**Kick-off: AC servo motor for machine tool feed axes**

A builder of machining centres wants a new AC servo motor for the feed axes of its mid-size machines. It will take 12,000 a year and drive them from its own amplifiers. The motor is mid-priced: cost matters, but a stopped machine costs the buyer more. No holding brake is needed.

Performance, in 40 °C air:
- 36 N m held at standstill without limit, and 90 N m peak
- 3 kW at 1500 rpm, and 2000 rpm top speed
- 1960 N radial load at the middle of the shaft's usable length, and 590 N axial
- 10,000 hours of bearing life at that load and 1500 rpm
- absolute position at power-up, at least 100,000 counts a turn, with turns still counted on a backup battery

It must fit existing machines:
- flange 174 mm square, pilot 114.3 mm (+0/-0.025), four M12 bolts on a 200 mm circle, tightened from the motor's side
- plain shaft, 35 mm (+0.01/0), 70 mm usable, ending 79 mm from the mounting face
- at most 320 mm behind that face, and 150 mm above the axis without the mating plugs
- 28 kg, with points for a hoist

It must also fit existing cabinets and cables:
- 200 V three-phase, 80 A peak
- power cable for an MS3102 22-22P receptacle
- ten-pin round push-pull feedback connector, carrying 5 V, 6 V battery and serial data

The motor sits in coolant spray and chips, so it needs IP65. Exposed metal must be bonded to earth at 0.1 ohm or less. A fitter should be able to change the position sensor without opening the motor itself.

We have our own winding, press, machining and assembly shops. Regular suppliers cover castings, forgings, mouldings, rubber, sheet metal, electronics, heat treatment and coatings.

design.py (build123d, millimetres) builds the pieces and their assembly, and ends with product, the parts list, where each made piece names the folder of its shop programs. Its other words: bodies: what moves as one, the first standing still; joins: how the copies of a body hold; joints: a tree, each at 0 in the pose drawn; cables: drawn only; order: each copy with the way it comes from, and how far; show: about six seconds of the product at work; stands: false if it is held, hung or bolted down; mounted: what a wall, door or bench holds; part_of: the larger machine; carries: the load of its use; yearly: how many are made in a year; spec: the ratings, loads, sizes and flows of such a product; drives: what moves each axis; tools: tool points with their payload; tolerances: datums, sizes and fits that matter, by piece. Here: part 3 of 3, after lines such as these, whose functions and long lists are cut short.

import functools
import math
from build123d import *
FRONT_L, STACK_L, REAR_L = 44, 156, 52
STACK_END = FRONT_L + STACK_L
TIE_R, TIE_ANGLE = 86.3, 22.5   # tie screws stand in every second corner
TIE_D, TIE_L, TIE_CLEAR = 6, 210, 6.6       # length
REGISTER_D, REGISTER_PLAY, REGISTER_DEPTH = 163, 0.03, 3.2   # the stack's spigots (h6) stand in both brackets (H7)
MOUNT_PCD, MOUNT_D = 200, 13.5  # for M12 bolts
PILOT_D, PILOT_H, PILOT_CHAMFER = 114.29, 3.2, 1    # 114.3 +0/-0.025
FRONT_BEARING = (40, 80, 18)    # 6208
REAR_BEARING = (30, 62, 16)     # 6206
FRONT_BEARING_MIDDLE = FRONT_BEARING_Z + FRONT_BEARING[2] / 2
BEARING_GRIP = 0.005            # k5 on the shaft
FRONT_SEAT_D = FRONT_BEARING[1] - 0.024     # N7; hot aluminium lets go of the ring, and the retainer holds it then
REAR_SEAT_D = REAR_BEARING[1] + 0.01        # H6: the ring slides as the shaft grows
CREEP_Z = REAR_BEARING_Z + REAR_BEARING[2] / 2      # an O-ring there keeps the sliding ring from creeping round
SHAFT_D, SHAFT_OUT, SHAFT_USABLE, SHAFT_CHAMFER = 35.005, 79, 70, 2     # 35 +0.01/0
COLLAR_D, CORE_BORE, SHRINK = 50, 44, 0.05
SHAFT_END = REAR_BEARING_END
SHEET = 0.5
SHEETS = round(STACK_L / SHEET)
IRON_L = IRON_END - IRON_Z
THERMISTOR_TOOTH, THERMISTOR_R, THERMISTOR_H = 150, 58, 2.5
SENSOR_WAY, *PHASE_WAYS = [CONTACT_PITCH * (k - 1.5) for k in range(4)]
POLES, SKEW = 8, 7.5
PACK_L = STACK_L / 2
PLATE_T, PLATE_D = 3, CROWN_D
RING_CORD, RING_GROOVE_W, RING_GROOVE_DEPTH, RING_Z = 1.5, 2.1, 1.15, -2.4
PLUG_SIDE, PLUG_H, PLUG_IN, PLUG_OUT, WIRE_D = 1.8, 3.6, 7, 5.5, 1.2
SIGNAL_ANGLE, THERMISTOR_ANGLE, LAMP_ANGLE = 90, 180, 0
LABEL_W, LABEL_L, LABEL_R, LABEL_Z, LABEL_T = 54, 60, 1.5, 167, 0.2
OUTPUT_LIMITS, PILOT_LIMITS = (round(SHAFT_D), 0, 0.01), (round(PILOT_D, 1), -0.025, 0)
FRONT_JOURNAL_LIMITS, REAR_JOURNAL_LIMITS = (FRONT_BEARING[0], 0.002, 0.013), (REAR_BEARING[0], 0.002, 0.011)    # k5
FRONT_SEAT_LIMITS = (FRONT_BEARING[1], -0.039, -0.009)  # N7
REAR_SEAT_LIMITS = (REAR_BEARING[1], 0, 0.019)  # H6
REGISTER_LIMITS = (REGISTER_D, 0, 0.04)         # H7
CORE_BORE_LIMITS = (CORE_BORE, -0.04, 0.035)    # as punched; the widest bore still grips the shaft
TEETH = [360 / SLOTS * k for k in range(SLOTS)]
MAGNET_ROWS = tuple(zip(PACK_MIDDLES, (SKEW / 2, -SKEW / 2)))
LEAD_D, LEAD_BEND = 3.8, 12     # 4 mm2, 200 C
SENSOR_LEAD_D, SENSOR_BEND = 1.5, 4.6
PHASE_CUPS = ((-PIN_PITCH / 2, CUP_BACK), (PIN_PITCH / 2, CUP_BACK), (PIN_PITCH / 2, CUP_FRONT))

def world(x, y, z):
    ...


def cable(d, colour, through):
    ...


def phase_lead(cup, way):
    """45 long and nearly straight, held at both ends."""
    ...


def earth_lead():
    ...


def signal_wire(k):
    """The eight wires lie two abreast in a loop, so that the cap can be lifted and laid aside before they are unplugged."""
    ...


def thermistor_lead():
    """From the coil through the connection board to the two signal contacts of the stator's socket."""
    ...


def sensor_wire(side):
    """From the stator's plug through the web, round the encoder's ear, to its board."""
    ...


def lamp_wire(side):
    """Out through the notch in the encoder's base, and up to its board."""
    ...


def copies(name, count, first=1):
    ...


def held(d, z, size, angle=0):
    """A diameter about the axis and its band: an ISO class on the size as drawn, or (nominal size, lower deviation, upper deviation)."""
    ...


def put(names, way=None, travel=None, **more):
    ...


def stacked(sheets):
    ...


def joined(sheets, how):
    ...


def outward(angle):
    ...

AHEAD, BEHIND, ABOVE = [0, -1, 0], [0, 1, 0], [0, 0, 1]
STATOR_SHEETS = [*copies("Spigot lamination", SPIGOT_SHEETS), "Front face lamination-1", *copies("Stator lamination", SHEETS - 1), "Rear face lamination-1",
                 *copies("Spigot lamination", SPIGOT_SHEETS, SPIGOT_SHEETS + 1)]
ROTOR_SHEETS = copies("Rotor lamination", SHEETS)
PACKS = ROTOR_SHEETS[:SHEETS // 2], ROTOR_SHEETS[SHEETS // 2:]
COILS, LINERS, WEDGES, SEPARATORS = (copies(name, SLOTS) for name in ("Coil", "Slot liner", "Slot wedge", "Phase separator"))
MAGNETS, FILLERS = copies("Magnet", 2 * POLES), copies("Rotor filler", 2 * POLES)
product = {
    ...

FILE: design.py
    "tolerances": {
        "Shaft": {"features": [
            held(SHAFT_D, SHAFT_USABLE / 2 - SHAFT_OUT, OUTPUT_LIMITS), held(CORE_BORE + SHRINK, FRONT_L + PACK_L, "js5"),
            held(FRONT_BEARING[0] + BEARING_GRIP, FRONT_BEARING_MIDDLE, FRONT_JOURNAL_LIMITS), held(REAR_BEARING[0] + BEARING_GRIP, CREEP_Z, REAR_JOURNAL_LIMITS)]},
        "Rotor lamination": {"features": [held(CORE_BORE, SHEET / 2, CORE_BORE_LIMITS)]},
        "Rotor end plate": {"features": [held(CORE_BORE, PLATE_T / 2, "H7")]},
        "Front bracket": {"features": [
            held(PILOT_D, -PILOT_H / 2, PILOT_LIMITS), held(FRONT_SEAT_D, FRONT_BEARING_MIDDLE, FRONT_SEAT_LIMITS),
            held(REGISTER_D + REGISTER_PLAY, FRONT_L - REGISTER_DEPTH / 2, REGISTER_LIMITS, TIE_ANGLE)]},
        "Rear bracket": {"features": [
            *[held(REAR_SEAT_D, CREEP_Z - STACK_END + way * RING_GROOVE_W, REAR_SEAT_LIMITS) for way in (-1, 1)],
            held(REGISTER_D + REGISTER_PLAY, REGISTER_DEPTH / 2, REGISTER_LIMITS, TIE_ANGLE)]},
    },
    "bodies": {
        "stator": ["Front bracket-1"],
        # The slider turns with the rotor, and floats a few hundredths across it
        "rotor": ["Shaft-1", *copies("Key", 2), *ROTOR_SHEETS, *MAGNETS, *FILLERS, *copies("Rotor end plate", 2), "Rotor sleeve-1", "Front bearing inner ring-1",
                  "Rear bearing inner ring-1", "Circlip-1", "Coupling slider-1", "Encoder spindle-1", *copies("Encoder bearing inner ring", 2),
                  "Turn magnet-1", "Disc hub-1", "Code disc-1"],
    },
    # Screws: the tie screws get 12 N m, which is 10 kN and 0.33 of stretch each, so that friction alone carries 500 N m across a stack face; the cap's get 0.3.
    # All but the earth screw and the tapping screws are set with thread locker. Brackets and stack meet bare metal to bare metal;
    # an anaerobic sealant fills only the roughness between them
    "joins": [
        # stator: fine laser seams under the paint hold the sheets and earth them; the rest is set in the varnish that the wound stack is dipped in
        *joined(STATOR_SHEETS, "weld"),
        ["Front insulator-1", STATOR_SHEETS[0], "glue"], ["Rear insulator-1", STATOR_SHEETS[-1], "glue"],
        *[[a, b, "glue"] for group in (LINERS, SEPARATORS) for a, b in zip(group, COILS)],
        *[[name, f"{end} insulator-1", "glue"] for name in COILS for end in ("Front", "Rear")],
        *[[a, b, "glue"] for a, b in zip(WEDGES, LINERS)],
        ["Thermistor-1", COILS[TEETH.index(THERMISTOR_TOOTH)], "glue"],
        # the connection board goes on after the varnish
        ["Connection board-1", "Rear insulator-1", "glue"], *[[name, "Connection board-1", "solder"] for name in (*COILS, "Stator socket-1")],
        ["Label-1", STATOR_SHEETS[round((LABEL_Z - FRONT_L) / SHEET)], "glue"],
        *[[name, PACKS[k // POLES][SHEETS // 4], "glue"] for k, name in enumerate(MAGNETS)],
        *[[pack[len(pack) // 2], "Shaft-1", "press"] for pack in PACKS],
        *[[name, STATOR_SHEETS[k], "press"] for name, k in zip(copies("Spring pin", 4), (15, 15, -16, -16))],
        # rotor: the sheets have bonding varnish; packs and end plates are shrunk on at 160 C and pressed home; the sleeve is wound over plates, magnets and filler, and cured there
        *joined(PACKS[0], "glue"), *joined(PACKS[1], "glue"),
        ["Rotor end plate-1", ROTOR_SHEETS[0], "glue"], ["Rotor end plate-2", ROTOR_SHEETS[-1], "glue"],
        *[[name, "Shaft-1", "press"] for name in (*copies("Rotor end plate", 2), "Front bearing inner ring-1", "Rear bearing inner ring-1")],
        *[[a, b, "glue"] for a, b in zip(FILLERS, MAGNETS)],
        *[["Rotor sleeve-1", name, "glue"] for name in (*copies("Rotor end plate", 2), *MAGNETS, *FILLERS)],
        ["Front bearing outer ring-1", "Front bracket-1", "press"], ["Shaft seal-1", "Front bracket-1", "press"],
        *[[name, "Front bracket-1", "press"] for name in copies("Spring pin", 2)], *[[name, "Rear bracket-1", "press"] for name in copies("Spring pin", 2, 3)],
        # This O-ring is only squeezed in its groove: the ring slides through it lengthwise, but doesn't turn
        ["Bearing O-ring-1", "Rear bracket-1", "press"], ["Bearing O-ring-1", "Rear bearing outer ring-1", "press"],
        # encoder
        *[[name, "Encoder base-1", "glue"] for name in copies("Encoder bearing outer ring", 2)],
        *[[name, "Encoder spindle-1", "glue"] for name in (*copies("Encoder bearing inner ring", 2), "Disc hub-1", "Turn magnet-1")],
        *[[name, "Encoder base-1", "press"] for name in copies("Dowel", 2)],
        ["Code disc-1", "Disc hub-1", "glue"], ["Encoder lamp-1", "Encoder base-1", "glue"], ["Mask-1", "Light sensor-1", "glue"],
        *[[f"{name}-1", "Encoder board-1", "solder"] for name in ("Light sensor", "Encoder controller", "Signal socket", "Thermistor socket", "Lamp socket")],
        *[[name, "Encoder board-1", "solder"] for name in copies("Turn sensor", 2)],
        *[[f"{name} plug-1", f"{name} socket-1", "snap"] for name in ("Signal", "Thermistor", "Lamp")],
    ],
    "joints": [{"name": "shaft", "type": "hinge", "on": "stator", "moves": "rotor", "at": world(0, 0, FRONT_BEARING_MIDDLE), "axis": BEHIND}],
    # Four coils of 72 turns in parallel a phase (0.1 ohm) give 1.9 N m an ampere cold and 1.76 hot: 36 N m at 20.5 A, and 94 N m at the amplifier's 80 A peak.
    # The winding gives back 173 V at 1500 rpm; from 1700 to 2000 rpm the amplifier weakens the field.
    "drives": [{"joint": "shaft", "by": [COILS[0], MAGNETS[0]], "rated": 36, "peak": 90, "speed": 12000, "brake": False}],
    "tools": [{"on": "Shaft-1", "at": world(0, 0, SHAFT_USABLE / 2 - SHAFT_OUT), "payload_kg": 200}],
    # Rails, all from the amplifier in its cabinet, which also holds the stop circuit and the dynamic brake:
    #   200 V three-phase, 20 A at stall, 80 A peak: power pins A, B, C - three 4 mm2 leads - stator plug and socket - a 2 oz plane of the
    #     connection board for each phase - four coils in parallel, 5 A each - the board's star plane.
    #   Earth: power pin D - 4 mm2 lead - ring terminal on a bare boss in the rear bracket - the stack's bare shoulder, and two spring pins that
    #     cut into the edges of twenty sheets - the stack's seams - the same again to the front bracket. Each motor is tested for 0.1 ohm at 25 A.
    #   5 V 0.3 A and 6 V battery backup: signal receptacle - eight wires (data pair, request pair, 5 V, 0 V, 6 V, shield) - J1 on the encoder board.
    #     The battery feeds only the sleeping controller and its two turn sensors: 10 uA, and about 100 uA while the motor is still hot.
    #   Lamp: 20 mA from that board's J3, two cores. Light sensor: soldered to the board.
    #   Thermistor: two cores - signal pins of the stator socket and plug - two cores - the board's J2.
    "cables": [
        *[cable(LEAD_D, colour, phase_lead(cup, way)) for colour, cup, way in zip(("red", "white", "black"), PHASE_CUPS, PHASE_WAYS)],
        cable(LEAD_D, "green", earth_lead()),
        cable(SENSOR_LEAD_D, "blue", thermistor_lead()),
        *[cable(WIRE_D, "blue", sensor_wire(side)) for side in (-1, 1)],
        *[cable(WIRE_D, colour, lamp_wire(side)) for colour, side in (("red", -1), ("black", 1))],
        *[cable(WIRE_D, colour, signal_wire(k)) for k, colour in enumerate(("blue", "white", "orange", "yellow", "red", "black", "brown", "green"))],
    ],
    "order": [
        {"group": "connection", "steps": [put("Connection board-1"), put("Stator socket-1", BEHIND, 10)]},

        {"group": "stator", "steps": [
            *stacked(STATOR_SHEETS),
            # the stack is welded under 10 MPa and ground, before it is insulated
            put(LINERS, BEHIND, IRON_L + 10),
            put("Front insulator-1", AHEAD, 10), put("Rear insulator-1", BEHIND, 10),
            put(COILS, in_place="wound"),
            put(SEPARATORS, BEHIND, IRON_L + 30), put(WEDGES, BEHIND, IRON_L + 25), put("Thermistor-1", BEHIND, 15),
            # dipped and baked with shoulders, spigots, pin holes and tails masked
            put("@connection", BEHIND, 15)]},
        {"group": "front pack", "steps": stacked(PACKS[0])},
        {"group": "rear pack", "steps": stacked(PACKS[1])},
        {"group": "rotor", "steps": [
            put("Shaft-1"), put("Rotor end plate-1", BEHIND, SHAFT_END - 30), put(copies("Key", 2), ABOVE, 10),
            put("@front pack", BEHIND, SHAFT_END - 30), put("@rear pack", BEHIND, SHAFT_END - 110), put("Rotor end plate-2", BEHIND, 40),
            *[put(MAGNETS[POLES * row + k], outward(turn + 360 / POLES * (k + 0.5)), 15) for row, (z, turn) in enumerate(MAGNET_ROWS) for k in range(POLES)],
            put(FILLERS, in_place="poured"), put("Rotor sleeve-1", in_place="wound"),
            put(["Rear bearing inner ring-1", "Rear bearing outer ring-1"], BEHIND, 25)]},
        # The rear end is wired on the bench, with its inside in view. The receptacle comes with its four leads soldered on; their crimped contacts
        # click into the stator plug before that is screwed down. The thermistor's wires go through the web and the slit grommet before they get their plug.
        {"group": "rear end", "steps": [
            put("Rear bracket-1"), put(copies("Spring pin", 2, 3), AHEAD, 15), put("Bearing O-ring-1", AHEAD, 30),
            put("Connector gasket-1", ABOVE, 10), put("Connector base-1", ABOVE, 10), put("Connector gasket-2", ABOVE, 10),
            put(["Power receptacle-1", *copies("Power pin", 4)], ABOVE, 25), put(copies("Connector screw", 4), ABOVE, 50),
            put("Stator plug-1", AHEAD, 45), put(copies("Plug screw", 2), AHEAD, 45), put("Grommet-1", BEHIND, 15),
            put("Earth terminal-1", AHEAD, 40), put("Earth washer-1", AHEAD, 40), put("Earth screw-1", AHEAD, 45)]},
        # The mask is set under a microscope, within 0.01 of its place from the board's dowel holes; the chip's cells are wider than its slits.
        {"group": "board", "steps": [
            put("Encoder board-1"), put([*copies("Turn sensor", 2), "Encoder controller-1"], BEHIND, 10),
            put(["Signal socket-1", "Thermistor socket-1", "Lamp socket-1"], BEHIND, 10),
            put("Light sensor-1", AHEAD, 10), put("Mask-1", AHEAD, 10)]},
        {"group": "encoder", "steps": [
            put("Encoder base-1"), put(copies("Dowel", 2), BEHIND, 10), put("Encoder lamp-1", BEHIND, 20),
            put(["Encoder bearing inner ring-1", "Encoder bearing outer ring-1"], AHEAD, 15),
            put(["Encoder bearing inner ring-2", "Encoder bearing outer ring-2"], BEHIND, 15),
            put("Encoder spindle-1", AHEAD, 30), put("Disc hub-1", BEHIND, 10), put("Turn magnet-1", BEHIND, 10),
            # While the spindle turns in its bonded bearings, the disc is nudged until its tracks run true within 0.003 (0.6 arc minutes); UV light then sets its glue.
            put("Code disc-1", BEHIND, 10),
            put("@board", BEHIND, 10), put(copies("Board screw", 3), BEHIND, 15),
            put("Lamp plug-1", outward(LAMP_ANGLE), 10), put("Encoder O-ring-1", AHEAD, 10)]},
        {"group": "cap", "steps": [
            put("Cap-1"), put("Signal O-ring-1", BEHIND, 20), put("Signal receptacle-1", BEHIND, 30), put(copies("Signal screw", 4), BEHIND, 25)]},
        put("Front bracket-1"),
        put(["Front bearing inner ring-1", "Front bearing outer ring-1"], BEHIND, 40),
        put("Bearing retainer-1", BEHIND, 25), put(copies("Retainer screw", 4), BEHIND, 30), put(copies("Spring pin", 2), BEHIND, 15),
        put("@rotor", BEHIND, SHAFT_OUT + FRONT_L + 15), put("Circlip-1", AHEAD, SHAFT_OUT + 15),
        # The rotor is held between centres, and the stator comes down four guide rods in its tie holes, so that the magnets can't pull it over.
        put("@stator", BEHIND, SHAFT_END - 15),
        # Bearing and spring pins guide the rear end, whose plug then meets the stator's socket by itself.
        put("Wave spring-1", BEHIND, 10), put("@rear end", BEHIND, 50), put(copies("Tie screw", 4), AHEAD, TIE_L + 15),
        put("Shaft seal-1", AHEAD, SHAFT_OUT + 10),
        # Slider and O-ring are greased. The shaft is turned by its output end until the tongue, which is still in view, drops into the slider.
        put("Coupling slider-1", BEHIND, 30), put("@encoder", BEHIND, 25), put(copies("Encoder screw", 4), BEHIND, 40),
        put("Thermistor plug-1", outward(THERMISTOR_ANGLE), 10), put("Signal plug-1", outward(SIGNAL_ANGLE), 10),
        put("Cap gasket-1", BEHIND, 25), put("@cap", BEHIND, 30), put(copies("Cap screw", 8), BEHIND, 40),
        put("Label-1", ABOVE, 10),
    ],
    "show": [{"move": {"shaft": 720}, "seconds": 2.5}, {"move": {"shaft": -360}, "seconds": 2}, {"move": {"shaft": 0}, "seconds": 1.5}],
    "carries": [{"on": ["Shaft-1"], "newtons": 1960}],
    "stands": False,
    "mounted": ["Front bracket-1"],
    "part_of": "machine tool feed axis",
    "spec": {
        "grams": 28000, "volts": 200, "watts": 3000, "ip": 65,
        "mates": [["Front bracket-1", f"PCD {MOUNT_PCD}"]],
        "loads": [{"joint": "shaft", "newton_metres": 90},
                  {"on": "Shaft-1", "newtons": 1960, "way": [0, 0, -1], "at": world(0, 0, SHAFT_USABLE / 2 - SHAFT_OUT)},
                  {"on": "Shaft-1", "newtons": 590, "way": BEHIND, "at": world(0, 0, -SHAFT_OUT)}],
    },
}
